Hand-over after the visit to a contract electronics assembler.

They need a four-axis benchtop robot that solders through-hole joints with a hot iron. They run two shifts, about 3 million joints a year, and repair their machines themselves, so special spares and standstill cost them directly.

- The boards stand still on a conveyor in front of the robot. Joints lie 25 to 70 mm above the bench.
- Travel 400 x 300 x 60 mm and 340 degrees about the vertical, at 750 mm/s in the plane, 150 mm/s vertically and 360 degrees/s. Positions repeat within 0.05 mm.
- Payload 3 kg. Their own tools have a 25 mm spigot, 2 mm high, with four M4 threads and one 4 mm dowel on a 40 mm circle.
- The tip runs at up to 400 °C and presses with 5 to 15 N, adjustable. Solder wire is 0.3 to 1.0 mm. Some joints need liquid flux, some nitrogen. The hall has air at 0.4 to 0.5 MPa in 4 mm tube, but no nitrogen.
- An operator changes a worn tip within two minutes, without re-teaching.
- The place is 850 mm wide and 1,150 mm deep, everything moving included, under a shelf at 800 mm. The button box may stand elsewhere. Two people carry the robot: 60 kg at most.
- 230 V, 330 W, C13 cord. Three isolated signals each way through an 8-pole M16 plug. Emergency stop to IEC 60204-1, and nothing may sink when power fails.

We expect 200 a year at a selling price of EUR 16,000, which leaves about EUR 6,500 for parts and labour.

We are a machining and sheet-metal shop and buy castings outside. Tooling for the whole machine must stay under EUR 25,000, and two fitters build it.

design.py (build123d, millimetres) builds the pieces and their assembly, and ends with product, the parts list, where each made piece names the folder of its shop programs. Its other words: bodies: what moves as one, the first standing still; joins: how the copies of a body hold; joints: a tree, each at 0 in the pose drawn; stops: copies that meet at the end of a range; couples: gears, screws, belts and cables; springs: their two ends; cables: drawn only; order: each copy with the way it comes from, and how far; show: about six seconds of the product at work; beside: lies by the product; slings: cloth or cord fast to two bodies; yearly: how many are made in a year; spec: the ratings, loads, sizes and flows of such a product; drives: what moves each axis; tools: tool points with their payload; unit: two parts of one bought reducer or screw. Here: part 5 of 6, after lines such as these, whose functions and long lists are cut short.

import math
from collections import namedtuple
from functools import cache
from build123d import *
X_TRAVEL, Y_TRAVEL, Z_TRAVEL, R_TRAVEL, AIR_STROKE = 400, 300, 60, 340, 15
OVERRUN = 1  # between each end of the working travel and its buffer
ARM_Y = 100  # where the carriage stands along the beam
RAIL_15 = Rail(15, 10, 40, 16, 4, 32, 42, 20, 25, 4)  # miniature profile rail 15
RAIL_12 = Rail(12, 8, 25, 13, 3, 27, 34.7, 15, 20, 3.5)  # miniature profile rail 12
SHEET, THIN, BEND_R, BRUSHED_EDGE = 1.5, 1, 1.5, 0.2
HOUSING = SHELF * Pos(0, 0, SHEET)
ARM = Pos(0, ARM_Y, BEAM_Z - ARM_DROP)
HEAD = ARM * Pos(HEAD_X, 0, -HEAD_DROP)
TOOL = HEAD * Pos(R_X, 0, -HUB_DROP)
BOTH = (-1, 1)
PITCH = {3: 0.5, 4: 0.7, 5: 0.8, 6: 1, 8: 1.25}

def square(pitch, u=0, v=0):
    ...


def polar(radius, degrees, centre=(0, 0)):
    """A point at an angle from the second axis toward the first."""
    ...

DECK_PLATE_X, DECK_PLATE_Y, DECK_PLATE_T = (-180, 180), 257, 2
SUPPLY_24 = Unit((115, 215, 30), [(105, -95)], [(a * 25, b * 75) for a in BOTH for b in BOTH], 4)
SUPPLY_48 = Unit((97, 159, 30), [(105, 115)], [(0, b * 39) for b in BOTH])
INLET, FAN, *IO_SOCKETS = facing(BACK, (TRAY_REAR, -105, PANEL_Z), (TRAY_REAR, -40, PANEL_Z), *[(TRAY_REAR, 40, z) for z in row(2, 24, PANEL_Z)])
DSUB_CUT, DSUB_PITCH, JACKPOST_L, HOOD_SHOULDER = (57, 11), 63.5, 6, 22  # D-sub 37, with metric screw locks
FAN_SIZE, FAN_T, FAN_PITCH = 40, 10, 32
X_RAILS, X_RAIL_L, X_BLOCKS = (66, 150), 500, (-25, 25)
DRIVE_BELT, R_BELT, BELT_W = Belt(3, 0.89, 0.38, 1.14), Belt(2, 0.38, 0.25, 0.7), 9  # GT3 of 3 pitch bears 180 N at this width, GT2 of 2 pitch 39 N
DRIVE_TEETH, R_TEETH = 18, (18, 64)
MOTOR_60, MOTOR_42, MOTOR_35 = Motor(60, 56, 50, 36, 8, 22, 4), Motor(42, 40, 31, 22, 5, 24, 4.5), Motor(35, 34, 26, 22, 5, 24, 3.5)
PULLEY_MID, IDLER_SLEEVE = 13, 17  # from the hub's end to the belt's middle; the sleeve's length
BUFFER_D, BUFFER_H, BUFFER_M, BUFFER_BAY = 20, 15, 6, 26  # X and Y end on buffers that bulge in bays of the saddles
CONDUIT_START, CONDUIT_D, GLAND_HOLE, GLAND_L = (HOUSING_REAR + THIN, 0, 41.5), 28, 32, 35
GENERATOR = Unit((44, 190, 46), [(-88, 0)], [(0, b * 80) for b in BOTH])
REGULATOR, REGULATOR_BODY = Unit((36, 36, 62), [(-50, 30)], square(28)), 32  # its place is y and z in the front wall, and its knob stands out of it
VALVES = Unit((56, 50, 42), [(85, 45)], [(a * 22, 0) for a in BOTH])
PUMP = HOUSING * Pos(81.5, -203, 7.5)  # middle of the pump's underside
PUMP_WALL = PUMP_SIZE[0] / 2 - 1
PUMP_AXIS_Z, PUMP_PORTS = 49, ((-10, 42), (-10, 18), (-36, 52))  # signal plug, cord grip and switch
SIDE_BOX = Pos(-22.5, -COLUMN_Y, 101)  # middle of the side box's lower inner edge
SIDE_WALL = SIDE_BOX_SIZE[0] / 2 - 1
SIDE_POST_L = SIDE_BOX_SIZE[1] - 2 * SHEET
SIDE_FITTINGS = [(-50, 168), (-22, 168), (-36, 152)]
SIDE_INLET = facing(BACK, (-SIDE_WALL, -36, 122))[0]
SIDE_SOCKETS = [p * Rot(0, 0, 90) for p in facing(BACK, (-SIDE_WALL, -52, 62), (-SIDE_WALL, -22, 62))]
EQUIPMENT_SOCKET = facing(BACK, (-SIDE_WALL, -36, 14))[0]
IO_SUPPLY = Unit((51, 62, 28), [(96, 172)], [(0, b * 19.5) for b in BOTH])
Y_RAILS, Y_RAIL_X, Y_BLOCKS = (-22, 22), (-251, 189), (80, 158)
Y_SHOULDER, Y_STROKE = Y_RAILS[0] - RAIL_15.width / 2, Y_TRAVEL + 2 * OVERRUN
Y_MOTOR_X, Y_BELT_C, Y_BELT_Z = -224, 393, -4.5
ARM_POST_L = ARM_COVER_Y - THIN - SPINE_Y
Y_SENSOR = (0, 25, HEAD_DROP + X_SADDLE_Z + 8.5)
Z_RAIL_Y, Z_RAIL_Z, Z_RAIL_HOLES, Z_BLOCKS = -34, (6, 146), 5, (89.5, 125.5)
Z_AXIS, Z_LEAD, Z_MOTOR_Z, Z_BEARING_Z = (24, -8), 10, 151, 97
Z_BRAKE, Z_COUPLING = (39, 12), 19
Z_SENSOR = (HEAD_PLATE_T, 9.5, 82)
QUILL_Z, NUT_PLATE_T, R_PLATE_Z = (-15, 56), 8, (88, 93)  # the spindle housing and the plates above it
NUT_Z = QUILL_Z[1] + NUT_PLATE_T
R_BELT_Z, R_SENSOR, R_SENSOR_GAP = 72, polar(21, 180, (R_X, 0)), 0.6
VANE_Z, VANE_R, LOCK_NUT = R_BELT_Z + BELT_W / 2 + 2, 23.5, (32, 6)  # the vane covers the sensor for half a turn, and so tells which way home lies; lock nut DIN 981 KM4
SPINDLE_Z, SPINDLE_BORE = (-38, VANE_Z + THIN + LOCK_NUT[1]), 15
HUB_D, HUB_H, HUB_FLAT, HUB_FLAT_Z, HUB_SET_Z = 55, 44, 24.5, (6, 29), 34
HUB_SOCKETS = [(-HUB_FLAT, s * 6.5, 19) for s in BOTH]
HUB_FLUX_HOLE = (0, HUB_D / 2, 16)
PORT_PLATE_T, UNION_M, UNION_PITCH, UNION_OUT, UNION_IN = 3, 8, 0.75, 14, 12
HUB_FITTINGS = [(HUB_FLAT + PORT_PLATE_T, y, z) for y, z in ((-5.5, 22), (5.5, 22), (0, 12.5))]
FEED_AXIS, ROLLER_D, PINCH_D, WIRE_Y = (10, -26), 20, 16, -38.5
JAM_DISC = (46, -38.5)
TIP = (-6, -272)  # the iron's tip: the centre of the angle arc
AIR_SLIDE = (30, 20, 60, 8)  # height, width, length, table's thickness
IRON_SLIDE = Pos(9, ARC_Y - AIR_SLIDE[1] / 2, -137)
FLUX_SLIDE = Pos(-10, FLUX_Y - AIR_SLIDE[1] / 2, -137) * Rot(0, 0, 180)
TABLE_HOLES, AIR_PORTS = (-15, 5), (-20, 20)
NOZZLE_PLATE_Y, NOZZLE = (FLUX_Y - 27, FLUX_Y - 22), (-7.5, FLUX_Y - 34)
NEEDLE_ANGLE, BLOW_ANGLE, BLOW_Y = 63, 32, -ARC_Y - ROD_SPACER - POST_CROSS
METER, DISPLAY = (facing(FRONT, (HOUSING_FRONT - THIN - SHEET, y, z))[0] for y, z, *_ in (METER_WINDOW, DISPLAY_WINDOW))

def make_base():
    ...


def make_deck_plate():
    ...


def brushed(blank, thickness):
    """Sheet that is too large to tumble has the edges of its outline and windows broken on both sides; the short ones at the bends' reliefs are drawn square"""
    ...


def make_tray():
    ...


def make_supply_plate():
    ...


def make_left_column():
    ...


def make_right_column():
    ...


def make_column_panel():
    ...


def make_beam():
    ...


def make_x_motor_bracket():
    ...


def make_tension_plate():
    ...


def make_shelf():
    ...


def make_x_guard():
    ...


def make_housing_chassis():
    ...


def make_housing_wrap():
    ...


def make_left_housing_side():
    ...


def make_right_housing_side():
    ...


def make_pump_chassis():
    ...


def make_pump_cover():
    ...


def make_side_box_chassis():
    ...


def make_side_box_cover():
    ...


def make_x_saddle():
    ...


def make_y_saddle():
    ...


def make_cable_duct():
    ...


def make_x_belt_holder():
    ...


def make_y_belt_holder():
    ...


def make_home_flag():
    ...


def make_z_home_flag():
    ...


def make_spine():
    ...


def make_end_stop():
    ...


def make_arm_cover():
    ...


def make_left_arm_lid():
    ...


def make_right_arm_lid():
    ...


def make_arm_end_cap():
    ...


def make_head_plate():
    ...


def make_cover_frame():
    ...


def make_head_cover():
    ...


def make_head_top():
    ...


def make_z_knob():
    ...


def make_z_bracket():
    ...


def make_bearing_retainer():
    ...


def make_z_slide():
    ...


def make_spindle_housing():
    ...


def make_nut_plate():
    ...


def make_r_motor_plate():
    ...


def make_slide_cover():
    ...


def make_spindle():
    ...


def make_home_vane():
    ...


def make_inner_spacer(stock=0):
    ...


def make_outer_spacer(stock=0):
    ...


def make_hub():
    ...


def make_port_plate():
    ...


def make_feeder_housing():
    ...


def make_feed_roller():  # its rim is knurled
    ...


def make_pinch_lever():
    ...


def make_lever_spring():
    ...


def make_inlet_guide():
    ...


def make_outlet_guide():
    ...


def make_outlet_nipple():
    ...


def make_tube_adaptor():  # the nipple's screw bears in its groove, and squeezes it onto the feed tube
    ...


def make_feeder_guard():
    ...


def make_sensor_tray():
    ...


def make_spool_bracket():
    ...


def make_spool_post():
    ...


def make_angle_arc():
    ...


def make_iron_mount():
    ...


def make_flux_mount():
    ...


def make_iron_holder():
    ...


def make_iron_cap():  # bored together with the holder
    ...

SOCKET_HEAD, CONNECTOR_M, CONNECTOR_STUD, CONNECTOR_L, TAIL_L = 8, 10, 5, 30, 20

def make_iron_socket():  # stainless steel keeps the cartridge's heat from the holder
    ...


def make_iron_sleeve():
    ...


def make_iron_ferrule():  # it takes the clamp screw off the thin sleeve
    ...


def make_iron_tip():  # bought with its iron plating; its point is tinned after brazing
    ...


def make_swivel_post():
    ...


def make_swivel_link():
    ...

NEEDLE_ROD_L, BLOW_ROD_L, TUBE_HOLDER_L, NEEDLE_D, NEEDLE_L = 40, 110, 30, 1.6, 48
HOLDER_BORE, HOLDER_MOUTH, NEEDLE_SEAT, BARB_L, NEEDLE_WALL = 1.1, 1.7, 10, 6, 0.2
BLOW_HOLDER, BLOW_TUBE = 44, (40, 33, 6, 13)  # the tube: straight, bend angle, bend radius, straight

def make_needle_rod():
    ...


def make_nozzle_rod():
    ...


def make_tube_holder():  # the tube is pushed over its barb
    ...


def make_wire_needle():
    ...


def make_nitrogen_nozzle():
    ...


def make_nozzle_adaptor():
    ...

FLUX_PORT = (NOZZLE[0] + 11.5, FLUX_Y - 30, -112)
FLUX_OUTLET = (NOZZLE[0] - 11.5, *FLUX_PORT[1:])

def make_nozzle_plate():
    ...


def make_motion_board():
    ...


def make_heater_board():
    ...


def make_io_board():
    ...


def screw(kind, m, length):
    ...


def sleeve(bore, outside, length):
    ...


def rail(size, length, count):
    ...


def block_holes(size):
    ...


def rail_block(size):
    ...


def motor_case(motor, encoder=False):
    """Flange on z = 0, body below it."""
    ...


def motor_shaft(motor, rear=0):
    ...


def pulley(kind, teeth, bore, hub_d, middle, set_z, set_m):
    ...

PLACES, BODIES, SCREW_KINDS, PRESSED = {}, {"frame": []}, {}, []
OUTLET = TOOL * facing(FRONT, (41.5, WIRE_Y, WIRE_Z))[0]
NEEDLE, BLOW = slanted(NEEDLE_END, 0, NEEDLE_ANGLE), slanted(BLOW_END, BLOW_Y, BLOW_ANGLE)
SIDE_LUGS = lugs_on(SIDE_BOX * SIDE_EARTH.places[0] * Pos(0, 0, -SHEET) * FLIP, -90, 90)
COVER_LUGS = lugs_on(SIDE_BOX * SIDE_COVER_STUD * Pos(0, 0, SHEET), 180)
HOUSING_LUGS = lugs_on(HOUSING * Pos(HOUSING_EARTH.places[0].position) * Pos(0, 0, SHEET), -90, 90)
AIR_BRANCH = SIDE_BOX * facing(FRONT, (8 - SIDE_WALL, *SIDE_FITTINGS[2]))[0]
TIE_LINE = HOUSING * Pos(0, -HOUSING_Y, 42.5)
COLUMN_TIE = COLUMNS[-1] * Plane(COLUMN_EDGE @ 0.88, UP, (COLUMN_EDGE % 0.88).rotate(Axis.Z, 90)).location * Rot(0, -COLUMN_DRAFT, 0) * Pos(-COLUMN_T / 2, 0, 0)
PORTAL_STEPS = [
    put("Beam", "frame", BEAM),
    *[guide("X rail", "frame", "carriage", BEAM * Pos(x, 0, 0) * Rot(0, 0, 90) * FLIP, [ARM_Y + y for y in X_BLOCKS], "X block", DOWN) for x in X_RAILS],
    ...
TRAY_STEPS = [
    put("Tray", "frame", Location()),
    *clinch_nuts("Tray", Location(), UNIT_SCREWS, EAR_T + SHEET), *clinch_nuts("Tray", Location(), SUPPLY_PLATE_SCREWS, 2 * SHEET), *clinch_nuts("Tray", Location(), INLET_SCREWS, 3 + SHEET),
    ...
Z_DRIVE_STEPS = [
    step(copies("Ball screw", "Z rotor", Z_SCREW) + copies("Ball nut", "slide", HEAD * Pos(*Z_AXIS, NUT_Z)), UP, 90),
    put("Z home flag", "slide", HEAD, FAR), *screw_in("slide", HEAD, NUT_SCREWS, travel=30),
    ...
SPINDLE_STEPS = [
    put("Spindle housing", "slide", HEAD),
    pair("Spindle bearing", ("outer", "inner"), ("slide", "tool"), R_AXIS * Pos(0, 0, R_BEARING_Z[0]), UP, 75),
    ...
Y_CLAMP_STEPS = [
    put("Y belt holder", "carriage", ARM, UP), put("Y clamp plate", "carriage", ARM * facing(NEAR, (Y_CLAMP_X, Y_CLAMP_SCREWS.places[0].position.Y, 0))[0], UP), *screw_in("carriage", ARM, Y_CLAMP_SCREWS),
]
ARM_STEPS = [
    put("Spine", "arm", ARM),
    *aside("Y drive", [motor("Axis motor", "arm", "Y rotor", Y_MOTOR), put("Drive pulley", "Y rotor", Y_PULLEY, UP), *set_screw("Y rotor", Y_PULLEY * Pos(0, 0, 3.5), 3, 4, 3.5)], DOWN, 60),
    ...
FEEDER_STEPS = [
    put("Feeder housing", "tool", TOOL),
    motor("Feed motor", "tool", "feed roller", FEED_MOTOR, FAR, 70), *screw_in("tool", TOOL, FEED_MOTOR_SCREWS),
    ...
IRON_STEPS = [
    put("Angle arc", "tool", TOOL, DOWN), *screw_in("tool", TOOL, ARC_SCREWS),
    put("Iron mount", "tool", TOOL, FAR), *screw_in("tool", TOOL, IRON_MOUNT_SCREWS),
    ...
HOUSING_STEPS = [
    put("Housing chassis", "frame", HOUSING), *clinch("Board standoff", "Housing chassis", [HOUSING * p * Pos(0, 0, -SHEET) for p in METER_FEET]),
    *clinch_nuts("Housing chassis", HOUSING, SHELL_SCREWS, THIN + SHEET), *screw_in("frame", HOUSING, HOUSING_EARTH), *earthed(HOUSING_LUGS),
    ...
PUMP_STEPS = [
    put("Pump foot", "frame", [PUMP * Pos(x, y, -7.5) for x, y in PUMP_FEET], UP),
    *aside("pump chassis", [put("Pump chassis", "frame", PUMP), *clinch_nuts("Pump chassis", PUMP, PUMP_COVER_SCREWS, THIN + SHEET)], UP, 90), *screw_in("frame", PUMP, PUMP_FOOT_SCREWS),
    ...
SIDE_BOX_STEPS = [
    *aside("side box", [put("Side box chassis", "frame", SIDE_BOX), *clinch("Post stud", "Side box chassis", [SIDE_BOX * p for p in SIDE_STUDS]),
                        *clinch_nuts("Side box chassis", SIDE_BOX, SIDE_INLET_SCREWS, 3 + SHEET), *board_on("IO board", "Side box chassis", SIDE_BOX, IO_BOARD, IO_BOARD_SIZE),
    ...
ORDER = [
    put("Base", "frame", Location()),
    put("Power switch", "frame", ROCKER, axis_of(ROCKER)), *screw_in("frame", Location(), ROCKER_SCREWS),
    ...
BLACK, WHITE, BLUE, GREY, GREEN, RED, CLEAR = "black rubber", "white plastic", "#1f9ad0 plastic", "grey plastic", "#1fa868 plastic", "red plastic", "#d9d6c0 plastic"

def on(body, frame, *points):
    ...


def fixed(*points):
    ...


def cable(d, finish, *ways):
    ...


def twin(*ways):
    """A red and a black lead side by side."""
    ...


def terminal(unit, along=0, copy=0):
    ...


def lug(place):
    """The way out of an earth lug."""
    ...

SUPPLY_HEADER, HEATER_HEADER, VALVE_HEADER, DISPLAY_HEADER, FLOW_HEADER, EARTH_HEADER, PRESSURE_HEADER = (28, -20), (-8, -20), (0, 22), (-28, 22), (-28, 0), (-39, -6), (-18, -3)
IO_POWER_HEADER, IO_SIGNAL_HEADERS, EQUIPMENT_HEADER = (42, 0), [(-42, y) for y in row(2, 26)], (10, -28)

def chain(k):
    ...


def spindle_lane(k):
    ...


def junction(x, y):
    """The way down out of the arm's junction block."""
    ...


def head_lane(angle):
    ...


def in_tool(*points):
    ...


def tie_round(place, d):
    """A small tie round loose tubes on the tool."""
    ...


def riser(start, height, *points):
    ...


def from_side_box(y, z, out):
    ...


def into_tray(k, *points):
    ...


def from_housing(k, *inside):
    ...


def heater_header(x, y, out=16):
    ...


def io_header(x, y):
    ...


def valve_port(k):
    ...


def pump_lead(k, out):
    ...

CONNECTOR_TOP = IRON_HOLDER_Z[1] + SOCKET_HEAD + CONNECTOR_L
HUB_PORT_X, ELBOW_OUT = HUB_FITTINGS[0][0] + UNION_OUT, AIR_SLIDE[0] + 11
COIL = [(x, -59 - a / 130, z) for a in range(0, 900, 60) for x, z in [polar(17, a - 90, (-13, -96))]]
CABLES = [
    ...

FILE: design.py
    cable(2.5, GREEN, lug(HOUSING_LUGS[1]), on("frame", HOUSING, (-122, 36, -46), (-114, 44, 0), (-106, 50, 62), (-108, 52, 80)), heater_header(*EARTH_HEADER)[::-1]),
    *twin(heater_header(*VALVE_HEADER), on("frame", HOUSING, (-90, 78, 58), (50, 55, 62), (82, 46, 56), (85, 45, SHEET + VALVES.size[2]))),
    *twin(heater_header(*DISPLAY_HEADER), on("frame", HOUSING, (-90, 70, 84), (70, -30, 80)), on("frame", HOUSING * DISPLAY, (0, 0, -38), (0, 0, -25))),
    *twin(heater_header(*PRESSURE_HEADER), on("frame", HOUSING, (-92, 50, 68), (-40, 10, 68), (40, -30, 58), (82, -40, 42), (103.5, -40, 40))),
    cable(2.5, GREY, heater_header(*FLOW_HEADER), on("frame", HOUSING, (-90, 60, 78), (70, 60, 80)), on("frame", HOUSING * METER, (0, 20, -32), (0, 20, -18))),
    # in the arm and the head
    cable(3.5, BLACK, junction(-28, -10), on("arm", ARM, (-30, -12, -60), (-160, -10, -56), (Y_MOTOR_X + 30, -10, -56))),
    cable(3, GREY, junction(-20, -10), on("arm", ARM, (-22, -8, -66), (-170, 0, -86), (Y_MOTOR_X + 22, 0, -86))),
    cable(3.5, BLACK, junction(28, 10), head_lane(0), on("arm", HEAD, (15, 38, 158), (20, 26, 173), (24, Z_AXIS[1] + 21, 175))),
    *twin(on("arm", HEAD, (24, Z_AXIS[1] + MOTOR_42.side / 2, 179), (24, 19, 182), (24, 19, 194), (24, Z_AXIS[1] + Z_BRAKE[0] / 2, 197))),
    cable(3.5, BLACK, junction(28, 2), head_lane(72), on("arm", HEAD, (20, 44, 150), (34, 44, 166)), on("slide", HEAD, (46, 36, 152), (45, 34, R_PLATE_Z[1] + MOTOR_42.length))),
    *twin(junction(28, -6), head_lane(216), on("arm", HEAD, (17, 27, 134), (16, Y_SENSOR[1], 114), (10, Y_SENSOR[1], 104), (0, Y_SENSOR[1], Y_SENSOR[2] + 12), (-6, Y_SENSOR[1] + 4, 101), (-6, Y_SENSOR[1] + 4, Y_SENSOR[2] + 3))),
    *twin(junction(20, -6), head_lane(288)[:-2], on("arm", HEAD, (17, 26, 68), (18, Z_SENSOR[1] + 6.3, Z_SENSOR[2] - 1))),
    *twin(junction(12, -6), head_lane(144), on("arm", HEAD, (24, 42, 165), (52, 36, 184)), on("slide", HEAD, (82, 12, 168), (72, -18, 136), (*R_SENSOR, 118), (*R_SENSOR, VANE_Z + THIN + R_SENSOR_GAP + 25))),
    *[cable(3.5, BLACK, junction(x, 10), spindle_lane(k), in_tool((-6, y * 0.7, 21), (7 - HUB_FLAT, y, z))) for k, x, (_, y, z) in zip((1, 2), (20, 12), HUB_SOCKETS)],
    # air, nitrogen and flux
    cable(4, BLACK, from_side_box(*SIDE_FITTINGS[2], 14), fixed((-205, -337, 254), (-232, -310, 240), (-228, -262, 195), (-200, -232, 160), (-205, -200, 110), (-236, -170, 40), (-240, -120, 3))),
    *[cable(4, BLACK, on("frame", AIR_BRANCH, (s * 5, 0, 8), (s * 5, 0, 24), (s * 6, -4, 46), (s * 10, 10, 60), (s * 14, 22, 44)), on("frame", SIDE_BOX, (24 - SIDE_WALL, *port), (4 - SIDE_WALL, *port)))
      for s, port in zip(BOTH, SIDE_FITTINGS)],
    cable(4, WHITE, from_housing(1, (122, -68, 30), (122, -74, 30), (116, -87, 29), (103, -92, 27), (50, -93, 20), (-20, -92, 12), (-56, -88, 4), (-77, -76, -2), (-99, -50, -4)),
          fixed((-178, -40, 582), (-223, -42, 570), (-266, -40, 539), (-301, -30, 486), (-313, -19, 425), (-315, -17, 348), (-299, -8, 284), (-272, 18, 225),
          (-240, 38, 190), (-205, 20, 180), (-195, -120, 215), (-223, -250, 236), (-240, -300, 245), (-224, -340, 251), (-195, -351, 262)), from_side_box(*SIDE_FITTINGS[0], 14)[::-1]),
    cable(4, BLACK, from_housing(2, (-110, -60, -30)), fixed((-184, -60, 570), (-229, -55, 564), (-265, -45, 524), (-287, -32, 474), (-294, -29, 445), (-299, -28, 410), (-285, -34, 374), (-287, -28, 317), (-279, -4, 256),
          (-256, 24, 205), (-222, 10, 190), (-205, -100, 235), (-230, -240, 262), (-232, -300, 266), (-203, -323, 268)), from_side_box(*SIDE_FITTINGS[1], 14)[::-1]),
    cable(4, BLACK, on("frame", HOUSING, (122, -32, 30), (122, -26, 30), (103.5, -7, 20), (85, 12, 10), (85, 20, 10))),
    cable(4, BLUE, on("frame", HOUSING, (-88, 80, -13), (-86, 82, 5), (-50, 88, 22), (70, 86, 36), (104, 80, 40), (110, 66, 40), (117, 62, 40))),
    cable(4, BLUE, on("frame", HOUSING, (116, 60, 52), (104, 64, 54), (94, 62, 50), (92, 61, SHEET + VALVES.size[2]))),
    *[cable(4, finish, valve_port(k), chain(j), on("arm", ARM, (60, 26 - 4 * k, -66)), spindle_lane(3 + k), in_tool((7, y * 0.9, z + 3), (x - UNION_IN, y, z), (x, y, z)))
      for k, (j, finish, (x, y, z)) in enumerate(zip((0, 6, 7), (BLACK, WHITE, BLUE), HUB_FITTINGS))],
    cable(3, CLEAR, on("frame", PUMP, (PUMP_WALL + 11, -12, PUMP_AXIS_Z + 30), (PUMP_WALL + 13, -17, 88), (PUMP_WALL + 21, -34, 80), (PUMP_WALL + 27, -42, 40), (PUMP_WALL + 25, -46, -5))),
    cable(3, CLEAR, on("frame", PUMP, (PUMP_WALL + 11, 12, PUMP_AXIS_Z + 30), (PUMP_WALL + 9, 20, 90), (40, 62, 84), (-20, 80, 58)), fixed((19, -122, 639), (-53, -116, 631)),
          on("frame", TIE_LINE, (-90, -8, 0), (-140, -8, 0)), fixed((-188, -100, 610), (-226, -70, 581), (-258, -48, 551), (-274, -44, 514), (-278, -48, 484), (-272, -62, 470), (-278, -76, 484), (-274, -80, 514),
          (-256, -80, 549), (-222, -78, 574)), from_housing(3, (2, 22, 26), (-20, -14, 32), (-70, -44, 16), (-110, -70, 2))[::-1], chain(1), on("arm", ARM, (60, 12, -68)), spindle_lane(0),
          in_tool((0, 6, 18), HUB_FLUX_HOLE, (-6, 44, 4), (-24, 40, -50), (-30, 8, -68), (-32, -36, -72), (-31, -55, -84), *COIL[1:-2], (19, -63, -86), (58, -55, -82), (103, -51, -108), (128, -49, -153)),
          on("flux", TOOL, (111, -47, -199), (72, -47, -193), (50, -49, -160), (58, -49, -126), (52, *FLUX_PORT[1:]), (FLUX_PORT[0] + 38, *FLUX_PORT[1:]))),
    cable(3, CLEAR, on("flux", TOOL, (FLUX_OUTLET[0] - 3, *FLUX_OUTLET[1:]), (-30, -49, -113), (-36, -51, -126), (-24, -53, -141), (-10, -53, -153), (*NOZZLE, TIP[1] + 104))),
    # on the tool
    cable(4, BLACK, in_tool((HUB_PORT_X, *HUB_FITTINGS[0][1:]), (55, *HUB_FITTINGS[0][1:]), (84, -4, 13), (114, -2, -20), (126, -4, -66), (113, 8, -104), (82, 26, -124), (56, 26, -119)), on("tool", TOOL * IRON_SLIDE, (ELBOW_OUT, 20, 20), (ELBOW_OUT, 12, 20))),
    cable(4, WHITE, in_tool((HUB_PORT_X, *HUB_FITTINGS[1][1:]), (55, *HUB_FITTINGS[1][1:]), (82, 2, 11), (110, -6, -21), (122, -4, -66), (113, 2, -108), (82, 24, -130), (58, 28, -140), (50, 26, -168), (48, 24, -205), (60, 18, -248),
          (74, 0, -270), (78, -22, -247), (64, -32, -201.5), (39, -33, -157), (14, -28, -136), (-2, -16, -114), (-20, -3, -110), (-42, 2, -114)), on("tool", TOOL * FLUX_SLIDE, (ELBOW_OUT, -20, 20), (ELBOW_OUT, -12, 20))),

    cable(4, BLUE, in_tool((HUB_PORT_X, *HUB_FITTINGS[2][1:]), (55, *HUB_FITTINGS[2][1:]), (84, -6, 4), (110, -10, -27), (124, -8, -66), (130, -14, -132), (114, -17, -172), (78, BLOW_Y, -181)), on("tool", BLOW, (0, 0, 84), (0, 0, BLOW_HOLDER + TUBE_HOLDER_L - BARB_L))),
    cable(3.5, BLACK, in_tool((-25, -26, -107), (-16, -27, -100), (2, -25, -112), (18, -23, -134), (43, -28, -156), (68, -33, -200), (83, -19, -248), (74, 0, -274), (56, 18, -252), (42, 18, -210), (44, 4, -180), (48, -8, -164), (47, -9, -144), (39, -6, -137))),
    cable(2, BLACK, in_tool((30, -8, -107), (26, -22, -96), (18, -16, -72), (22, 14, -68), (20, 30, -56), (18, 24, -42), (18, 10, -36))),
    cable(7, BLACK, in_tool((-HUB_FLAT - 44, *HUB_SOCKETS[0][1:]), (-78, *HUB_SOCKETS[0][1:]), (-92, 8, 9), (-80, 28, -4), (-54, 34, -12), (-44, 33, -40), (-44, 30, -75), (-62, 26, -105), (-73, 22, -141), (-67, 20, -181), (-45, 22, -210)),
          on("iron", TOOL, (-16, 26, -220), (3, 36, -196), (0, 42, -155), (-4, 42, -127), *[(TIP[0], *polar(21, a, (21, CONNECTOR_TOP))) for a in (45, 0, -45, -90)])),
    cable(4.5, BLACK, in_tool((-HUB_FLAT - 44, *HUB_SOCKETS[1][1:]), (-78, 8, 19), (-88, 24, 10), (-72, 42, -4), (-40, 46, -18), (-4, 40, -26), (FEED_AXIS[0] - 8, 24, -26), (FEED_AXIS[0] - 8, 10, -26))),
    cable(2, BLACK, in_tool((22, 10, -32), (24, 26, -34), (46, 22, -48), (54, -10, -63), (56, -44, -64), (56, -50, -50), (55, -40.5, JAM_DISC[1]))),
    cable(3, WHITE, on("tool", OUTLET, (0, 0, 2), (0, 0, 44), (0, 0, 56)), in_tool((124, -38, -35), (147, -32, -81), (148, -22, -141)), on("iron", TOOL, (122, -10, -190), (86, -2, -224)), on("iron", NEEDLE, (0, 0, NEEDLE_L + 30), (0, 0, NEEDLE_L - NEEDLE_SEAT + TUBE_HOLDER_L - BARB_L))),
    tie_round(Pos(124, -5.2, -66), 8.8), tie_round(Pos(66, -32.5, -201) * Rot(0, -25, 0), 8), tie_round(Pos(74, 0, -272) * Rot(90, 0, 0), 8), tie_round(Pos(111, -47, -199) * Rot(0, 60, 0), 3),
    *[tie_round(Pos(x, -62, z) * Rot(0, a + 90, 0), 7) for a in (-20, -115) for x, z in [polar(17, a, (-13, -96))]],
    # the pump's leads and the side box
    *twin(on("frame", PUMP, (8 - PUMP_WALL, *PUMP_PORTS[1]), (22 - PUMP_WALL, *PUMP_PORTS[1]), (-24, -4, PUMP_AXIS_Z - 12), (PUMP_WALL - 70, 0, PUMP_AXIS_Z - 8))),
    *twin(on("frame", PUMP, (8 - PUMP_WALL, *PUMP_PORTS[0]), (22 - PUMP_WALL, *PUMP_PORTS[0]), (-24, -2, PUMP_AXIS_Z + 4), (PUMP_WALL - 70, 0, PUMP_AXIS_Z + 6))),
    *twin(on("frame", PUMP, (14 - PUMP_WALL, *PUMP_PORTS[2]), (26 - PUMP_WALL, *PUMP_PORTS[2]), (-22, -16, PUMP_AXIS_Z), (PUMP_WALL - 70, -8, PUMP_AXIS_Z))),
    cable(3.5, BLACK, pump_lead(0, 35), fixed((-36, -213, 637), (-48, -215, 644), (-65, -225, 634), (-94, -245, 611), (-100, -255, 586), (-90, -272, 556)), on("frame", COLUMN_TIE, (2.6, 14, 8.5), (2.6, -14, 8.5)), fixed((-117, -282, 421), (-132, -280, 358),
          (-143, -280, 306), (-165, -285, 240), (-200, -305, 200), (-220, -322, 186), (-212, -323, 178), (-203, -323, 178))),
    cable(5, BLACK, pump_lead(1, 47), fixed((-58, -216, 614), (-82, -228, 615), (-96, -238, 602), (-90, -240, 573), (-74, -232, 562), (-64, -224, 582), (-80, -232, 603), (-93, -250, 594), (-82, -264, 562)),
          on("frame", COLUMN_TIE, (-1.8, 14, 8.6), (-1.8, -14, 8.6)), fixed((-119, -276, 419), (-134, -273, 356), (-146, -272, 300), (-180, -250, 215), (-215, -190, 120), (-236, -60, 70), (-246, 80, 44), (-230, 120, 30)), into_tray(1, (-158, 116, 31), (-154, 96, 40), (-140, 40, 66), (40, 10, 66)),
          riser(terminal(SUPPLY_24, -40), 48)[::-1]),
    *[cable(9, BLACK, from_side_box(y, 62, 55), fixed(*loop), on("frame", socket, (0, 0, 72), (0, 0, 55))) for y, socket, loop in zip((-52, -22), IO_SOCKETS, (
        ((-246, -352, 157), (-264, -335, 105), (-256, -310, 49), (-228, -268, 14), (-210, -200, 14), (-250, -80, 14), (-272, 8, 22)),
        ((-243, -318, 155), (-255, -290, 124), (-249, -240, 75), (-230, -190, 42), (-240, -100, 40), (-272, 0, 48))))],
    # drain leads of the plugs' screens
    cable(2.5, GREEN, fixed((-203, -361, 185), (-212, -361, 192), (-222, -358, 184), (-222, -355, 168))),
    cable(2.5, GREEN, fixed((-203, -361, 142), (-214, -362, 150), (-228, -362, 160), (-242, -360, 154), (-236, -357, 138), (-214, -355, 133), (-203, -353, 140))),
    *[cable(4.5, RED, fixed((-203, -361, z), (-210, -361, z + 4))) for z in (185, 142)],
    cable(4.5, BLACK, on("frame", SIDE_BOX * SIDE_INLET, (0, 0, -22), (0, 0, -36)), on("frame", SIDE_BOX, (-20, -44, 140), (70, -44, 190), (90, -36, 197), (92, -SHEET - 16.8, 197))),
    cable(2.5, GREEN, on("frame", SIDE_BOX * SIDE_INLET, (0, -9, -22), (0, -9, -34)), on("frame", SIDE_BOX, (0, -52, 104), (100, -52, 106)), lug(SIDE_LUGS[0])[::-1]),
    cable(2.5, GREEN, lug(SIDE_LUGS[1]), on("frame", SIDE_BOX, (104, -52, 30), (40, -54, 40), (24, -50, 20), (52, -46, 8)), lug(COVER_LUGS[0])[::-1]),
    cable(3, GREY, on("frame", SIDE_BOX, (108, -SHEET - 16.8, 197), (108, -38, 192), (90, -42, 110)), io_header(*IO_POWER_HEADER)[::-1]),
    *[cable(4, GREY, on("frame", SIDE_BOX * socket, (0, 0, -9), (0, 0, -30)), on("frame", SIDE_BOX, (-40, -44 + 8 * k, 62 + 24 * k)), io_header(*IO_SIGNAL_HEADERS[k])[::-1]) for k, socket in enumerate(SIDE_SOCKETS)],
    cable(4, GREY, on("frame", SIDE_BOX * EQUIPMENT_SOCKET, (0, 0, -16), (0, 0, -34)), on("frame", SIDE_BOX, (-30, -40, 14), (20, -42, 36)), io_header(*EQUIPMENT_HEADER)[::-1]),
]


# ================================================================ the product
CAST, ALUMINIUM, PROFILE, AL_SHEET = "aluminium A356", "aluminium 6061-T6", "aluminium 6063-T6", "aluminium 5052-H32"
STEEL, STAINLESS, TURNED_STEEL = "steel DC01", "stainless steel 304", "free-cutting steel 11SMnPb30"
CREAM, ANODISED = "#efeadb paint", "aluminium"
X_GUIDE = "profile rail and carriage miniature 15, two blocks, 500 long, 4.61 kN"
Y_GUIDE = "profile rail and carriage miniature 15, two blocks, 440 long, 4.61 kN"
Z_GUIDE = "profile rail and carriage miniature 12, two blocks, 140 long, 2.84 kN"
AXIS_MOTOR = "five-phase stepper motor 60 x 56 with rotary encoder, 0.72 degrees, 24 V 2.4 A, 1.15 N m"
Z_MOTOR_NAME = "five-phase stepper motor 42 x 40, double shaft, 24 V 1.4 A, 0.3 N m, with power-off brake 24 V 2 W, 0.25 N m"
R_MOTOR_NAME = "five-phase stepper motor 42 x 40, 24 V 1.4 A, 0.3 N m"
FEED_MOTOR_NAME = "stepper motor 35 x 34, 24 V 0.75 A, 0.18 N m"
BALL_SCREW = "ball screw and nut 8 x 10, thread 94 long, 1.9 kN"
IDLER = "toothed idler pulley GT3, 3 mm pitch, 18 teeth, on ball bearings, bore 5"
SWITCHES = "two-button switch box: emergency stop, head 40, 2 NC, and start button, 1 NO, 24 V"
AIR_SLIDE_NAME = "air cylinder slide table with reed switches, single acting, return spring 6 to 10 N, bore 10, stroke 15"
ENERGY_CHAIN = "energy chain R28, a one-piece band with film hinges, inside 12 x 20, 15 links of 20 pitch, with two end brackets"
JAM = "optical wire motion sensor with guide tube, follower and slotted disc, 24 V"


def made(folder, material, finish, **more):
    return {"folder": folder, "material": material, "finish": finish, **more}


def bought(what, material, finish, grams, **more):
    return {"bought": what, "material": material, "finish": finish, "grams": grams, **more}


def male(d, pitch, start, end):
    return {"male": True, "d": d, "pitch": pitch, "from": start, "to": end}


def female(d, start, end, pitch=None):
    return {"male": False, "d": d, "pitch": pitch or PITCH[d], "from": start, "to": end}


def stud(m, length):
    return male(m, PITCH[m], (0, 0, 0), (0, 0, -length))


def taps(m, points, depth):
    return [female(m, (x, y, z), (x, y, z + depth)) for x, y, z in points]


def unit_taps(unit):
    return taps(unit.m, [(u, v, 0) for u, v in unit.holes], 5)


def spot(place):
    return [round(v, 3) for v in place.position]


def joint(name, kind, on, moves, place, axis, span=None, **more):
    return {"name": name, "type": kind, "on": on, "moves": moves, "at": spot(place), "axis": axis, **({"range": span} if span else {}), **more}


def joined(how, *pairs):
    return [[a, b, how] for a, b in pairs]


X_RANGE, Y_RANGE, Z_RANGE = [s * (X_TRAVEL / 2 + OVERRUN) - ARM_Y for s in BOTH], [0, Y_STROKE], [-Z_TRAVEL - OVERRUN, OVERRUN]
BELT_RATIO = 360 / (DRIVE_TEETH * DRIVE_BELT.pitch)  # degrees of the motor for a millimetre
PIECES = {
    "Base": made("base", CAST, CREAM),
    "Left column": made("left_column", CAST, CREAM),
    "Right column": made("right_column", CAST, CREAM),
    "Deck plate": made("deck_plate", STEEL, CREAM),
    "Tray": made("tray", "galvanised steel DX51D", "zinc steel"),
    "Supply plate": made("supply_plate", "galvanised steel DX51D", "zinc steel"),
    "Column panel": made("column_panel", STEEL, "#24455f paint"),
    "Beam": made("beam", PROFILE, ANODISED),
    "Spine": made("spine", PROFILE, ANODISED),
    "Shelf": made("shelf", STAINLESS, "stainless steel"),
    "X motor bracket": made("x_motor_bracket", ALUMINIUM, ANODISED),
    "Tension plate": made("tension_plate", ALUMINIUM, ANODISED),
    "X saddle": made("x_saddle", ALUMINIUM, ANODISED),
    "Y saddle": made("y_saddle", ALUMINIUM, ANODISED),
    "X belt holder": made("x_belt_holder", ALUMINIUM, ANODISED),
    "Y belt holder": made("y_belt_holder", ALUMINIUM, ANODISED),
    "Head plate": made("head_plate", ALUMINIUM, ANODISED),
    "Head top": made("head_top", ALUMINIUM, ANODISED),
    "Z knob": made("z_knob", ALUMINIUM, ANODISED),
    "Z bracket": made("z_bracket", ALUMINIUM, ANODISED),
    "Bearing retainer": made("bearing_retainer", ALUMINIUM, ANODISED),
    "Spool bracket": made("spool_bracket", ALUMINIUM, ANODISED),
    "Z slide": made("z_slide", ALUMINIUM, ANODISED),
    "Spindle housing": made("spindle_housing", ALUMINIUM, ANODISED),
    "Nut plate": made("nut_plate", ALUMINIUM, ANODISED),
    "R motor plate": made("r_motor_plate", ALUMINIUM, ANODISED),
    "Hub": made("hub", ALUMINIUM, ANODISED),
    "Feeder housing": made("feeder_housing", ALUMINIUM, ANODISED),
    "Pinch lever": made("pinch_lever", ALUMINIUM, ANODISED),
    "Inlet guide": made("inlet_guide", ALUMINIUM, ANODISED),
    "Outlet guide": made("outlet_guide", ALUMINIUM, ANODISED),
    "Feeder guard": made("feeder_guard", ALUMINIUM, ANODISED),
    "Spool post": made("spool_post", ALUMINIUM, ANODISED),
    "Angle arc": made("angle_arc", ALUMINIUM, ANODISED),
    "Iron mount": made("iron_mount", ALUMINIUM, ANODISED),
    "Flux mount": made("flux_mount", ALUMINIUM, ANODISED),
    "Iron holder": made("iron_holder", ALUMINIUM, ANODISED),
    "Iron cap": made("iron_cap", ALUMINIUM, ANODISED),
    "Nozzle adaptor": made("nozzle_adaptor", ALUMINIUM, ANODISED),
    "Nozzle plate": made("nozzle_plate", ALUMINIUM, ANODISED),
    "Swivel link": made("swivel_link", ALUMINIUM, ANODISED),
    "Cover frame": made("cover_frame", ALUMINIUM, "#1c1f5a paint"),
    "Housing chassis": made("housing_chassis", STEEL, CREAM),
    "Housing wrap": made("housing_wrap", STEEL, CREAM),
    "Left housing side": made("left_housing_side", STEEL, CREAM),
    "Right housing side": made("right_housing_side", STEEL, CREAM),
    "Arm cover": made("arm_cover", STEEL, CREAM),
    "Left arm lid": made("left_arm_lid", STEEL, CREAM),
    "Right arm lid": made("right_arm_lid", STEEL, CREAM),
    "Arm end cap": made("arm_end_cap", STEEL, CREAM),
    "Head cover": made("head_cover", STEEL, CREAM),
    "Slide cover": made("slide_cover", STEEL, CREAM),
    "Pump chassis": made("pump_chassis", STEEL, "#2b2c30 paint"),
    "Pump cover": made("pump_cover", STEEL, "#2b2c30 paint"),
    "Side box chassis": made("side_box_chassis", STEEL, "#c4c7cc paint"),
    "Side box cover": made("side_box_cover", STEEL, "#c4c7cc paint"),
    "Home flag": made("home_flag", STAINLESS, "stainless steel"),
    "Z home flag": made("z_home_flag", STAINLESS, "stainless steel"),
    "Sensor tray": made("sensor_tray", AL_SHEET, ANODISED),
    "End stop": made("end_stop", ALUMINIUM, ANODISED),
    "Port plate": made("port_plate", ALUMINIUM, ANODISED),
    "X guard": made("x_guard", STEEL, CREAM),
    "Cable duct": made("cable_duct", "PA12", "black plastic"),
    "Home vane": made("home_vane", "galvanised steel DX51D", "zinc steel"),
    "Spindle": made("spindle", "steel C45", "ground steel", threads=[male(20, 1, (0, 0, SPINDLE_Z[1]), (0, 0, SPINDLE_Z[1] - 6))]),
    "Inner spacer": made("inner_spacer", TURNED_STEEL, "blackened steel"),
    "Outer spacer": made("outer_spacer", TURNED_STEEL, "blackened steel"),
    "Lever spring": made("lever_spring", "spring steel", "spring steel"),
    "Feed roller": made("feed_roller", "stainless steel 303", "stainless steel"),
    "Swivel post": made("swivel_post", "stainless steel 303", "stainless steel"),
    "Needle rod": made("needle_rod", "stainless steel 303", "stainless steel"),
    "Nozzle rod": made("nozzle_rod", "stainless steel 303", "stainless steel"),
    "Iron sleeve": made("iron_sleeve", STAINLESS, "stainless steel"),
    "Iron ferrule": made("iron_ferrule", STAINLESS, "stainless steel"),
    "Tube holder": made("tube_holder", STAINLESS, "stainless steel"),
    "Wire needle": made("wire_needle", STAINLESS, "stainless steel"),
    "Nitrogen nozzle": made("nitrogen_nozzle", STAINLESS, "stainless steel"),
    "Outlet nipple": made("outlet_nipple", "brass C360", "brass", threads=[male(6, 1, (0, 0, -1.6), (0, 0, -6))]),
    "Tube adaptor": made("tube_adaptor", "PTFE", "white plastic"),
    "Iron socket": made("iron_socket", "stainless steel 303", "blackened steel"),
    "Motion board": made("motion_board", "FR4", "green plastic"),
    "Heater board": made("heater_board", "FR4", "green plastic"),
    "IO board": made("io_board", "FR4", "green plastic"),
    "X rail": bought(X_GUIDE, "bearing steel", "ground steel", 530),
    "X block": bought(X_GUIDE, "bearing steel", "ground steel", 59, threads=taps(3, block_holes(RAIL_15), -RAIL_15.deep)),
    "Y rail": bought(Y_GUIDE, "bearing steel", "ground steel", 466),
    "Y block": bought(Y_GUIDE, "bearing steel", "ground steel", 59, threads=taps(3, block_holes(RAIL_15), -RAIL_15.deep)),
    "Z rail": bought(Z_GUIDE, "bearing steel", "ground steel", 91),
    "Z block": bought(Z_GUIDE, "bearing steel", "ground steel", 34, threads=taps(3, block_holes(RAIL_12), -RAIL_12.deep)),
    "Axis motor": bought(AXIS_MOTOR, "laminated steel", "black paint", 820),
    "Axis motor shaft": bought(AXIS_MOTOR, "steel", "ground steel", 30),
    "Z motor": bought(Z_MOTOR_NAME, "laminated steel", "black paint", 265, threads=taps(3, [(x, y, 0) for x, y in square(MOTOR_42.pitch)], -4.5)),
    "Z motor shaft": bought(Z_MOTOR_NAME, "steel", "ground steel", 15),
    "Z brake": bought(Z_MOTOR_NAME, "steel", "blackened steel", 90),
    "R motor": bought(R_MOTOR_NAME, "laminated steel", "black paint", 265, threads=taps(3, [(x, y, 0) for x, y in square(MOTOR_42.pitch)], -4.5)),
    "R motor shaft": bought(R_MOTOR_NAME, "steel", "ground steel", 9),
    "Feed motor": bought(FEED_MOTOR_NAME, "laminated steel", "black paint", 160, threads=taps(3, [(x, y, 0) for x, y in square(MOTOR_35.pitch)], -4.5)),
    "Feed motor shaft": bought(FEED_MOTOR_NAME, "steel", "ground steel", 9),
    "Drive pulley": bought("timing pulley GT3, 3 mm pitch, 18 teeth, 9 mm belt, bore 8", "aluminium 6061", "aluminium", 9, threads=[female(3, (0, 8.5, 3.5), (0, 4, 3.5))]),
    "R motor pulley": bought("timing pulley GT2, 18 teeth, 9 mm belt, bore 5", "aluminium 6061", "aluminium", 5, threads=[female(3, (0, 6.5, 3.5), (0, 2.5, 3.5))]),
    "R pulley": bought("timing pulley GT2, 64 teeth, 9 mm belt, bore 20", "aluminium 6061", "aluminium", 38, threads=[female(4, (0, 19, 16), (0, 10, 16))]),
    "Idler wheel": bought(IDLER, "aluminium 6061", "aluminium", 7),
    "Idler sleeve": bought(IDLER, "bearing steel", "ground steel", 6),
    "X belt": bought("timing belt GT3, 3 mm pitch, 9 wide, glass cords, cut 996 long", "rubber", "black rubber", 22, flexible=True),
    "Y belt": bought("timing belt GT3, 3 mm pitch, 9 wide, glass cords, cut 840 long", "rubber", "black rubber", 19, flexible=True),
    "R belt": bought("timing belt GT2, 2 mm pitch, 9 wide, endless, 152 long", "rubber", "black rubber", 2, flexible=True),
    "X clamp plate": bought("belt clamp plate GT3, 24 x 40", "aluminium", "aluminium", 7),
    "Y clamp plate": bought("belt clamp plate GT3, 34 x 21", "aluminium", "aluminium", 5),
    "Home sensor": bought("slotted optical home switch, 5 mm slot, 24 V", "PBT", "black plastic", 3),
    "R home sensor": bought("inductive home switch M5 x 0.5, 24 V", "stainless steel", "stainless steel", 4, threads=[male(5, 0.5, (0, 0, 0), (0, 0, 25))]),
    "Sensor nut": {"bought": "ISO4035 M5x0.5"},
    "Buffer": bought("polyurethane buffer 20 x 15, 90 Shore A, with M6 stud", "rubber", "black rubber", 11, threads=[stud(BUFFER_M, 6)]),
    "End buffer": bought("polyurethane buffer 20 x 15, 80 Shore A, with M6 stud and steel striking plate", "rubber", "black rubber", 15, threads=[stud(BUFFER_M, 6)]),
    "Z low buffer": bought("polyurethane buffer 10 x 16, 90 Shore A, with M3 stud", "rubber", "black rubber", 3, threads=[stud(3, 6)]),
    "Z top buffer": bought("self-adhesive rubber buffer ring 10 x 18 x 5", "rubber", "black rubber", 1),
    "Ball screw": bought(BALL_SCREW, "bearing steel", "bright steel", 45, threads=[male(8, Z_LEAD, (0, 0, -97), (0, 0, -3)), male(6, 0.75, (0, 0, 11), (0, 0, 18))]),
    "Ball nut": bought(BALL_SCREW, "bearing steel", "grey steel", 48, threads=[female(8, (0, 0, 0), (0, 0, 24), Z_LEAD)]),
    "Screw bearing outer": bought("angular contact ball bearing pair 706 DF, 6 x 17 x 12", "bearing steel", "ground steel", 8),
    "Screw bearing inner": bought("angular contact ball bearing pair 706 DF, 6 x 17 x 12", "bearing steel", "ground steel", 4),
    "Spindle bearing outer": bought("ball bearing 6904 ZZ, 20 x 37 x 9", "bearing steel", "ground steel", 23),
    "Spindle bearing inner": bought("ball bearing 6904 ZZ, 20 x 37 x 9", "bearing steel", "ground steel", 14),
    "Pinch roller outer": {"bought": "BEARING 625"},
    "Pinch roller inner": {"bought": "BEARING 625"},
    "Screw lock nut": bought("bearing lock nut M6 x 0.75", "steel", "blackened steel", 2, threads=[female(6, (0, 0, 0), (0, 0, 5), 0.75)]),
    "Spindle lock nut": bought("bearing lock nut DIN 981 KM4, M20 x 1", "steel", "blackened steel", 19, threads=[female(20, (0, 0, 0), (0, 0, LOCK_NUT[1]), 1)]),
    "Coupling": bought("slit shaft coupling 16 x 24, bores 5 and 5", "aluminium", "aluminium", 11, threads=[female(3, (0, 8, z), (0, 2.5, z)) for z in (3.5, 20.5)]),
    "Arm standoff": bought("hexagon standoff M3 x 15, M3 stud", "brass", "nickel", 3, threads=[stud(3, 5), *taps(3, [(0, 0, ARM_POST_L)], -7.5)]),
    "Motor standoff": bought("hexagon standoff M4 x 24, M4 stud", "brass", "nickel", 8, threads=[stud(4, 16), *taps(4, [(0, 0, R_PLATE_Z[0] - NUT_Z)], -10)]),
    "Cover standoff": bought("hexagon standoff M5 x 67, tapped at both ends", "aluminium", "nickel", 7, threads=[female(5, (0, 0, z), (0, 0, z + 12)) for z in (0, SIDE_POST_L - 12)]),
    "Clinch nut": {"bought": "CLINCH M3"},
    "Earth stud": {"bought": "STUD M4x8"},
    "Post stud": {"bought": "STUD M5x10"},
    "Lever pin": {"bought": "ISO2338 3x16"},
    "Hose barb": bought("hose barb M5, tube 3", "stainless steel", "stainless steel", 1.5, threads=[stud(5, 4)]),
    "Air branch": bought("plug-in Y branch, tube 4", "PBT", "black plastic", 3),
    "Jackpost": bought("D-sub jackpost, hexagon standoff M3 x 6, M3 stud", "brass", "nickel", 1, threads=[stud(3, 5), *taps(3, [(0, 0, JACKPOST_L)], -5)]),
    "Rod spacer": bought("spacer sleeve 3.4 x 8 x 5", "stainless steel", "stainless steel", 1.6),
    "Striker": bought("hardened dowel pin 10 m6 x 24, steel, ISO 8734", "steel", "ground steel", 15),
    "Board standoff": {"bought": "STANDOFF M3x10"},
    "Nut M4": {"bought": "ISO4032 M4"},
    "Strap": bought("hook-and-loop cable strap 22 wide", "fabric", "black fabric", 2, flexible=True),
    "Dowel 6x16": {"bought": "ISO2338 6x16"},
    "Dowel 4x12": {"bought": "ISO2338 4x12"},
    "Dowel 4x10": {"bought": "ISO2338 4x10"},
    "Stop pin": {"bought": "ISO2338 4x12"},
    "Washer M5": {"bought": "ISO7089 M5"},
    "Nut M5": {"bought": "ISO4032 M5"},
    "Nut M6": {"bought": "ISO4032 M6"},
    "Anchor stud": {"bought": "ROD M6x70"},
    "Anchor washer": bought("mudguard washer 6.6 x 36 x 2", "steel", "zinc steel", 15),
    "Pivot shim": bought("shim ring 5 x 8 x 0.5", "stainless steel", "stainless steel", 0.1),
    "Pivot screw": bought("shoulder screw 5 x 5.6, M4", "steel", "blackened steel", 3, threads=[stud(4, 5)]),
    "Air slide body": bought(AIR_SLIDE_NAME, "aluminium", "aluminium", 70, threads=[female(5, (AIR_SLIDE[0], 0, z), (AIR_SLIDE[0] - 5, 0, z)) for z in AIR_PORTS]),
    "Air slide table": bought(AIR_SLIDE_NAME, "stainless steel", "stainless steel", 45, threads=[female(3, (0, 0, z), (4.5, 0, z)) for z in TABLE_HOLES]),
    "Hub union": bought("push-in bulkhead union M8 x 0.75, tube 4 at both ends", "brass", "nickel", 6, threads=[male(UNION_M, UNION_PITCH, (0, 0, 0), (0, 0, -6))]),
    "Flux check valve": bought("in-line check valve M5, tube 3", "stainless steel", "stainless steel", 9, threads=[stud(5, 4)]),
    "Push-in elbow": bought("push-in throttle elbow M5, tube 4", "PBT", "black plastic", 4, threads=[stud(5, 4)]),
    "Iron plug": bought("circular connector M8 x 1, socket with plug, 5 poles, 3 A, screened", "brass", "black plastic", 14, threads=[male(8, 1, (0, 0, 0), (0, 0, -7))]),
    "Feeder plug": bought("circular connector M8 x 1, socket with plug, 12 poles, 1 A", "brass", "black plastic", 14, threads=[male(8, 1, (0, 0, 0), (0, 0, -7))]),
    "Iron tip": bought("soldering tip, copper plated with 250 um of iron, cone 1.6, shank 5", "copper", "nickel", 4),
    "Heater": bought("ceramic cartridge heater 48 V 130 W with type K thermocouple and plug-in tail, set in high-temperature cement", "ceramic", "white plastic", 6),
    "Cartridge connector": bought("connector for a plug-in soldering cartridge, M10 x 1, 5 spring contacts, 4 A", "stainless steel", "black plastic", 8, threads=[male(CONNECTOR_M, 1, (0, 0, 0), (0, 0, -CONNECTOR_STUD))]),
    "Flux nozzle": bought("flux pen nozzle 9 x 112", "PP", "white plastic", 6),
    "Jam sensor": bought(JAM, "PBT", "black plastic", 5),
    "Jam disc": bought(JAM, "FR4", "#cfc77a plastic", 1),
    "Supply 24 V": bought("switching supply, 100 to 240 V in, 24 V 8.8 A out, 200 W", "aluminium", "aluminium", 660, threads=unit_taps(SUPPLY_24)),
    "Supply 48 V": bought("switching supply, 100 to 240 V in, 48 V 3.3 A out, 150 W", "aluminium", "aluminium", 480, threads=unit_taps(SUPPLY_48)),
    "IO supply": bought("switching supply, 100 to 240 V in, 24 V 0.6 A out, 15 W", "aluminium", "aluminium", 130, threads=unit_taps(IO_SUPPLY)),
    "Trunk terminals": bought("plug-in terminal block, 24 ways, 5 A", "PC", "black plastic", 40),
    "Axis driver": bought("five-phase microstep driver 24 V, 2.4 A a phase", "PC", "black plastic", 70),
    "Motor driver": bought("five-phase microstep driver 24 V, 1.4 A a phase", "PC", "black plastic", 60),
    "Feed driver": bought("two-phase microstep driver 24 V, 1 A a phase", "PC", "black plastic", 60),
    "Mains filter": bought("mains filter 250 V 6 A", "aluminium", "aluminium", 90),
    "Safety relay": bought("two-channel safety relay 24 V, two contacts 8 A that open at once and two that open after 0.3 s", "PC", "black plastic", 150),
    "Terminal strip": bought("terminal strip 8 ways, 250 V 15 A, with earth bar", "PC", "black plastic", 45),
    "Nitrogen generator": bought("membrane nitrogen generator, 2 l/min at 0.5 MPa", "aluminium", "aluminium", 450, threads=unit_taps(GENERATOR)),
    "Regulator": bought("air regulator for panel mounting, with filter screen and pressure switch, 0.05 to 0.7 MPa", "zinc", "grey plastic", 160, threads=taps(3, [(u, v, REGULATOR_BODY) for u, v in REGULATOR.holes], -6)),
    "Valve manifold": bought("manifold with three 3/2 solenoid valves 24 V 0.5 W, one with its own inlet", "aluminium", "grey plastic", 150),
    "Arm junction": bought("plug-in junction block, 40 ways, 5 A", "PA66", "green plastic", 45),
    "Flow meter": bought("digital nitrogen flow meter with needle valve, 5 V", "PC", "black plastic", 60),
    "Temperature display": bought("LED panel display 5 V", "PC", "black plastic", 50),
    "Power switch": bought("rocker switch, 2 poles, 250 V 16 A, screw flange", "PA66", "black plastic", 16),
    "Mains inlet": bought("IEC 60320 C14 inlet with fuse 250 V 4 A", "PA66", "black plastic", 18),
    "Mains plug": bought("IEC 60320 C13 cord plug", "PVC", "black plastic", 30),
    "D-sub socket": bought("D-sub 37 socket with M3 nuts", "steel", "nickel", 14, threads=taps(3, [(s * DSUB_PITCH / 2, 0, -SHEET) for s in BOTH], -4)),
    "D-sub plug": bought("D-sub 37 plug with metal hood", "zinc", "nickel", 70),
    "Fan": bought("fan 40 x 10, 24 V 1.5 W", "PBT", "black plastic", 16, threads=taps(3, [(u, v, 0) for u, v in square(FAN_PITCH)], -FAN_T)),
    "Switch box": bought(SWITCHES, "PC", "yellow plastic", 130),
    "Stop button": bought(SWITCHES, "PA66", "red plastic", 45),
    "Start button": bought(SWITCHES, "PA66", "green plastic", 25),
    "Pendant socket": bought("circular panel socket M16 x 1, 8 poles, 24 V", "zinc", "nickel", 14, threads=[male(16, 1, (0, 0, 0), (0, 0, -12))]),
    "Equipment socket": bought("circular panel socket M16 x 1, 8 poles, 24 V", "zinc", "nickel", 14, threads=[male(16, 1, (0, 0, 0), (0, 0, -12))]),
    "Pump switch": bought("latching push switch M12, 24 V 2 A", "PA66", "red plastic", 6, threads=[male(12, 1, (0, 0, 0), (0, 0, -8))]),
    "Cable gland": bought("cable gland M12 x 1.5 with clamping cage for strain relief, grips 3 to 6.5", "PA66", "black plastic", 4, threads=[male(12, 1.5, (0, 0, 0), (0, 0, -8))]),
    "Gland nut M12": bought("gland lock nut M12 x 1.5", "PA66", "black plastic", 1, threads=[female(12, (0, 0, 0), (0, 0, 5), 1.5)]),
    "Energy chain": bought(ENERGY_CHAIN, "PP", "black plastic", 22, flexible=True),
    "Chain bracket": bought(ENERGY_CHAIN, "PA66", "black plastic", 1.5),
    "Chain standoff": {"bought": "STANDOFF M3x6"},
    "Chain tie": bought("cable tie 2.5 x 100", "PA66", "black plastic", 0.3, flexible=True),
    "P-clip": bought("cable clamp P-clip for a bundle of 14", "PA66", "black plastic", 1),
    "Cable tie": bought("cable tie 2.5 x 100", "PA66", "black plastic", 0.3, flexible=True),
    "Panel nut M16": bought("panel nut M16 x 1", "brass", "nickel", 2.5, threads=[female(16, (0, 0, 0), (0, 0, 3), 1)]),
    "Panel nut M12": bought("panel nut M12 x 1", "brass", "nickel", 1.2, threads=[female(12, (0, 0, 0), (0, 0, 2.5), 1)]),
    "Panel nut M10": bought("panel nut M10 x 1", "brass", "nickel", 1.4, threads=[female(10, (0, 0, 0), (0, 0, 2.5), 1)]),
    "Air bulkhead": bought("push-in bulkhead union M10, tube 4", "brass", "nickel", 9, threads=[male(10, 1, (0, 0, 0), (0, 0, -8))]),
    "Pump signal plug": bought("circular connector GX12, socket with plug, 4 poles", "zinc", "nickel", 18, threads=[male(12, 1, (0, 0, 0), (0, 0, -8))]),
    "Pump cord grip": bought("cord grip M12 with bend guard", "PA66", "black plastic", 8, threads=[male(12, 1, (0, 0, 0), (0, 0, -8))]),
    "Pump head": bought("tubing pump head with geared motor 24 V 6 W and start input", "aluminium", "aluminium", 320, threads=taps(3, [(s * 24, 0, 0) for s in BOTH], 6)),
    "Pump foot": bought("spacer foot 16 x 7.5", "PA6", "black plastic", 2),
    "Conduit gland": bought("push-in conduit gland M32 for 28 mm corrugated conduit", "PA66", "black plastic", 24, threads=[male(GLAND_HOLE, 1.5, (0, 0, 0), (0, 0, -12))]),
    "Gland nut": bought("gland lock nut M32 x 1.5", "PA66", "black plastic", 4, threads=[female(GLAND_HOLE, (0, 0, 0), (0, 0, 5), 1.5)]),
    "Conduit": bought("corrugated conduit hose 28 mm", "PA6", "black plastic", 85, flexible=True),
    "Grommet 8": bought("rubber grommet for a hole of 8", "rubber", "black rubber", 1),
    "Grommet 24": bought("rubber grommet for a hole of 24", "rubber", "black rubber", 3),
    "Grommet 16": bought("rubber grommet bush for a hole of 16", "rubber", "black rubber", 1),
    "Strain relief": bought("strain relief cord grip bush for a hole of 16, grips 12 mm", "rubber", "black rubber", 2),
    "Earth lug": bought("crimp ring lug M4 for the earth wire", "copper", "nickel", 1),
    "Lock washer M4": bought("toothed lock washer DIN 6798 M4", "steel", "zinc", 0.15),
    "Tie mount": bought("self-adhesive cable tie mount 27 x 27", "PA66", "#8f9db0 plastic", 2),
    "Deck plug": bought("snap-in hole plug 18", "PE", "black plastic", 3),
    **{name: {"bought": f"{kind} M{m}x{length}", "finish": "nickel"} for name, (kind, m, length) in SCREW_KINDS.items() if kind != "thumb"},
    "Thumb screw M4x18": bought("knurled thumb screw DIN 464 M4x18", "stainless steel", "stainless steel", 8, threads=[stud(4, 18)]),
}

if __name__ == "__main__":

    def placed(name, piece):
        return [place * piece for place in PLACES[name]]

    def fasteners(name):
        return placed(name, screw(*SCREW_KINDS[name]))

    assembly = Compound(children=[
        *placed("Base", make_base()),  # Base
        *placed("Left column", make_left_column()),  # Left column
        *placed("Right column", make_right_column()),  # Right column
        *placed("Deck plate", brushed(make_deck_plate(), DECK_PLATE_T)),  # Deck plate
        *placed("Tray", brushed(make_tray(), SHEET)),  # Tray
        *placed("Supply plate", make_supply_plate()),  # Supply plate
        *placed("Column panel", brushed(make_column_panel(), SHEET)),  # Column panel
        *placed("Beam", make_beam()),  # Beam
        *placed("Spine", make_spine()),  # Spine
        *placed("Shelf", brushed(make_shelf(), SHEET)),  # Shelf
        *placed("X motor bracket", make_x_motor_bracket()),  # X motor bracket
        *placed("Tension plate", make_tension_plate()),  # Tension plate
        *placed("X saddle", make_x_saddle()),  # X saddle
        *placed("Y saddle", make_y_saddle()),  # Y saddle
        *placed("X belt holder", make_x_belt_holder()),  # X belt holder
        *placed("Y belt holder", make_y_belt_holder()),  # Y belt holder
        *placed("Head plate", make_head_plate()),  # Head plate
        *placed("Head top", make_head_top()),  # Head top
        *placed("Z knob", make_z_knob()),  # Z knob
        *placed("Z bracket", make_z_bracket()),  # Z bracket
        *placed("Bearing retainer", make_bearing_retainer()),  # Bearing retainer
        *placed("Spool bracket", make_spool_bracket()),  # Spool bracket
        *placed("Z slide", make_z_slide()),  # Z slide
        *placed("Spindle housing", make_spindle_housing()),  # Spindle housing
        *placed("Nut plate", make_nut_plate()),  # Nut plate
        *placed("R motor plate", make_r_motor_plate()),  # R motor plate
        *placed("Hub", make_hub()),  # Hub
        *placed("Feeder housing", make_feeder_housing()),  # Feeder housing
        *placed("Pinch lever", make_pinch_lever()),  # Pinch lever
        *placed("Inlet guide", make_inlet_guide()),  # Inlet guide
        *placed("Outlet guide", make_outlet_guide()),  # Outlet guide
        *placed("Feeder guard", make_feeder_guard()),  # Feeder guard
        *placed("Spool post", make_spool_post()),  # Spool post
        *placed("Angle arc", make_angle_arc()),  # Angle arc
        *placed("Iron mount", make_iron_mount()),  # Iron mount
        *placed("Flux mount", make_flux_mount()),  # Flux mount
        *placed("Iron holder", make_iron_holder()),  # Iron holder
        *placed("Iron cap", make_iron_cap()),  # Iron cap
        *placed("Nozzle adaptor", make_nozzle_adaptor()),  # Nozzle adaptor
        *placed("Nozzle plate", make_nozzle_plate()),  # Nozzle plate
        *placed("Swivel link", make_swivel_link()),  # Swivel link
        *placed("Cover frame", make_cover_frame()),  # Cover frame
        *placed("Housing chassis", brushed(make_housing_chassis(), SHEET)),  # Housing chassis

        *placed("Housing wrap", brushed(make_housing_wrap(), THIN)),  # Housing wrap
        *placed("Left housing side", brushed(make_left_housing_side(), THIN)),  # Left housing side
        *placed("Right housing side", brushed(make_right_housing_side(), THIN)),  # Right housing side
        *placed("Arm cover", brushed(make_arm_cover(), THIN)),  # Arm cover
        *placed("Left arm lid", brushed(make_left_arm_lid(), THIN)),  # Left arm lid
        *placed("Right arm lid", brushed(make_right_arm_lid(), THIN)),  # Right arm lid
        *placed("Arm end cap", make_arm_end_cap()),  # Arm end cap
        *placed("Head cover", brushed(make_head_cover(), THIN)),  # Head cover
        *placed("Slide cover", make_slide_cover()),  # Slide cover
        *placed("Pump chassis", make_pump_chassis()),  # Pump chassis
        *placed("Pump cover", make_pump_cover()),  # Pump cover
        *placed("Side box chassis", brushed(make_side_box_chassis(), SHEET)),  # Side box chassis
        *placed("Side box cover", brushed(make_side_box_cover(), SHEET)),  # Side box cover
        *placed("Home flag", make_home_flag()),  # Home flag
        *placed("Z home flag", make_z_home_flag()),  # Z home flag
        *placed("Sensor tray", make_sensor_tray()),  # Sensor tray
        *placed("End stop", make_end_stop()),  # End stop
        *placed("Port plate", make_port_plate()),  # Port plate
        *placed("X guard", brushed(make_x_guard(), SHEET)),  # X guard
        *placed("Cable duct", make_cable_duct()),  # Cable duct
        *placed("Home vane", make_home_vane()),  # Home vane
        *placed("Spindle", make_spindle()),  # Spindle
        *placed("Inner spacer", make_inner_spacer()),  # Inner spacer
        *placed("Outer spacer", make_outer_spacer()),  # Outer spacer
        *placed("Lever spring", make_lever_spring()),  # Lever spring
        *placed("Feed roller", make_feed_roller()),  # Feed roller
        *placed("Swivel post", make_swivel_post()),  # Swivel post
        *placed("Needle rod", make_needle_rod()),  # Needle rod
        *placed("Nozzle rod", make_nozzle_rod()),  # Nozzle rod
        *placed("Iron sleeve", make_iron_sleeve()),  # Iron sleeve
        *placed("Iron ferrule", make_iron_ferrule()),  # Iron ferrule
        *placed("Tube holder", make_tube_holder()),  # Tube holder
        *placed("Wire needle", make_wire_needle()),  # Wire needle
        *placed("Nitrogen nozzle", make_nitrogen_nozzle()),  # Nitrogen nozzle
        *placed("Outlet nipple", make_outlet_nipple()),  # Outlet nipple
        *placed("Tube adaptor", make_tube_adaptor()),  # Tube adaptor
        *placed("Iron socket", make_iron_socket()),  # Iron socket
        *placed("Iron tip", make_iron_tip()),  # Iron tip
        *placed("Motion board", make_motion_board()),  # Motion board
        *placed("Heater board", make_heater_board()),  # Heater board
        *placed("IO board", make_io_board()),  # IO board
        *placed("X rail", rail(RAIL_15, X_RAIL_L, 12)),  # X rail
        *placed("X block", rail_block(RAIL_15)),  # X block
        *placed("Y rail", rail(RAIL_15, Y_RAIL_X[1] - Y_RAIL_X[0], 11)),  # Y rail
        *placed("Y block", rail_block(RAIL_15)),  # Y block
        *placed("Z rail", rail(RAIL_12, Z_RAIL_Z[1] - Z_RAIL_Z[0], Z_RAIL_HOLES)),  # Z rail
        *placed("Z block", rail_block(RAIL_12)),  # Z block
        *placed("Axis motor", motor_case(MOTOR_60, encoder=True)),  # Axis motor
        *placed("Axis motor shaft", motor_shaft(MOTOR_60)),  # Axis motor shaft
        *placed("Z motor", motor_case(MOTOR_42)),  # Z motor
        *placed("Z motor shaft", motor_shaft(MOTOR_42, rear=33)),  # Z motor shaft
        *placed("Z brake", sleeve(MOTOR_42.shaft + 0.06, *Z_BRAKE)),  # Z brake
        *placed("R motor", motor_case(MOTOR_42)),  # R motor
        *placed("R motor shaft", motor_shaft(MOTOR_42)),  # R motor shaft
        *placed("Feed motor", motor_case(MOTOR_35)),  # Feed motor
        *placed("Feed motor shaft", motor_shaft(MOTOR_35)),  # Feed motor shaft
        *placed("Drive pulley", pulley(DRIVE_BELT, DRIVE_TEETH, MOTOR_60.shaft, 17, PULLEY_MID, 3.5, 3)),  # Drive pulley
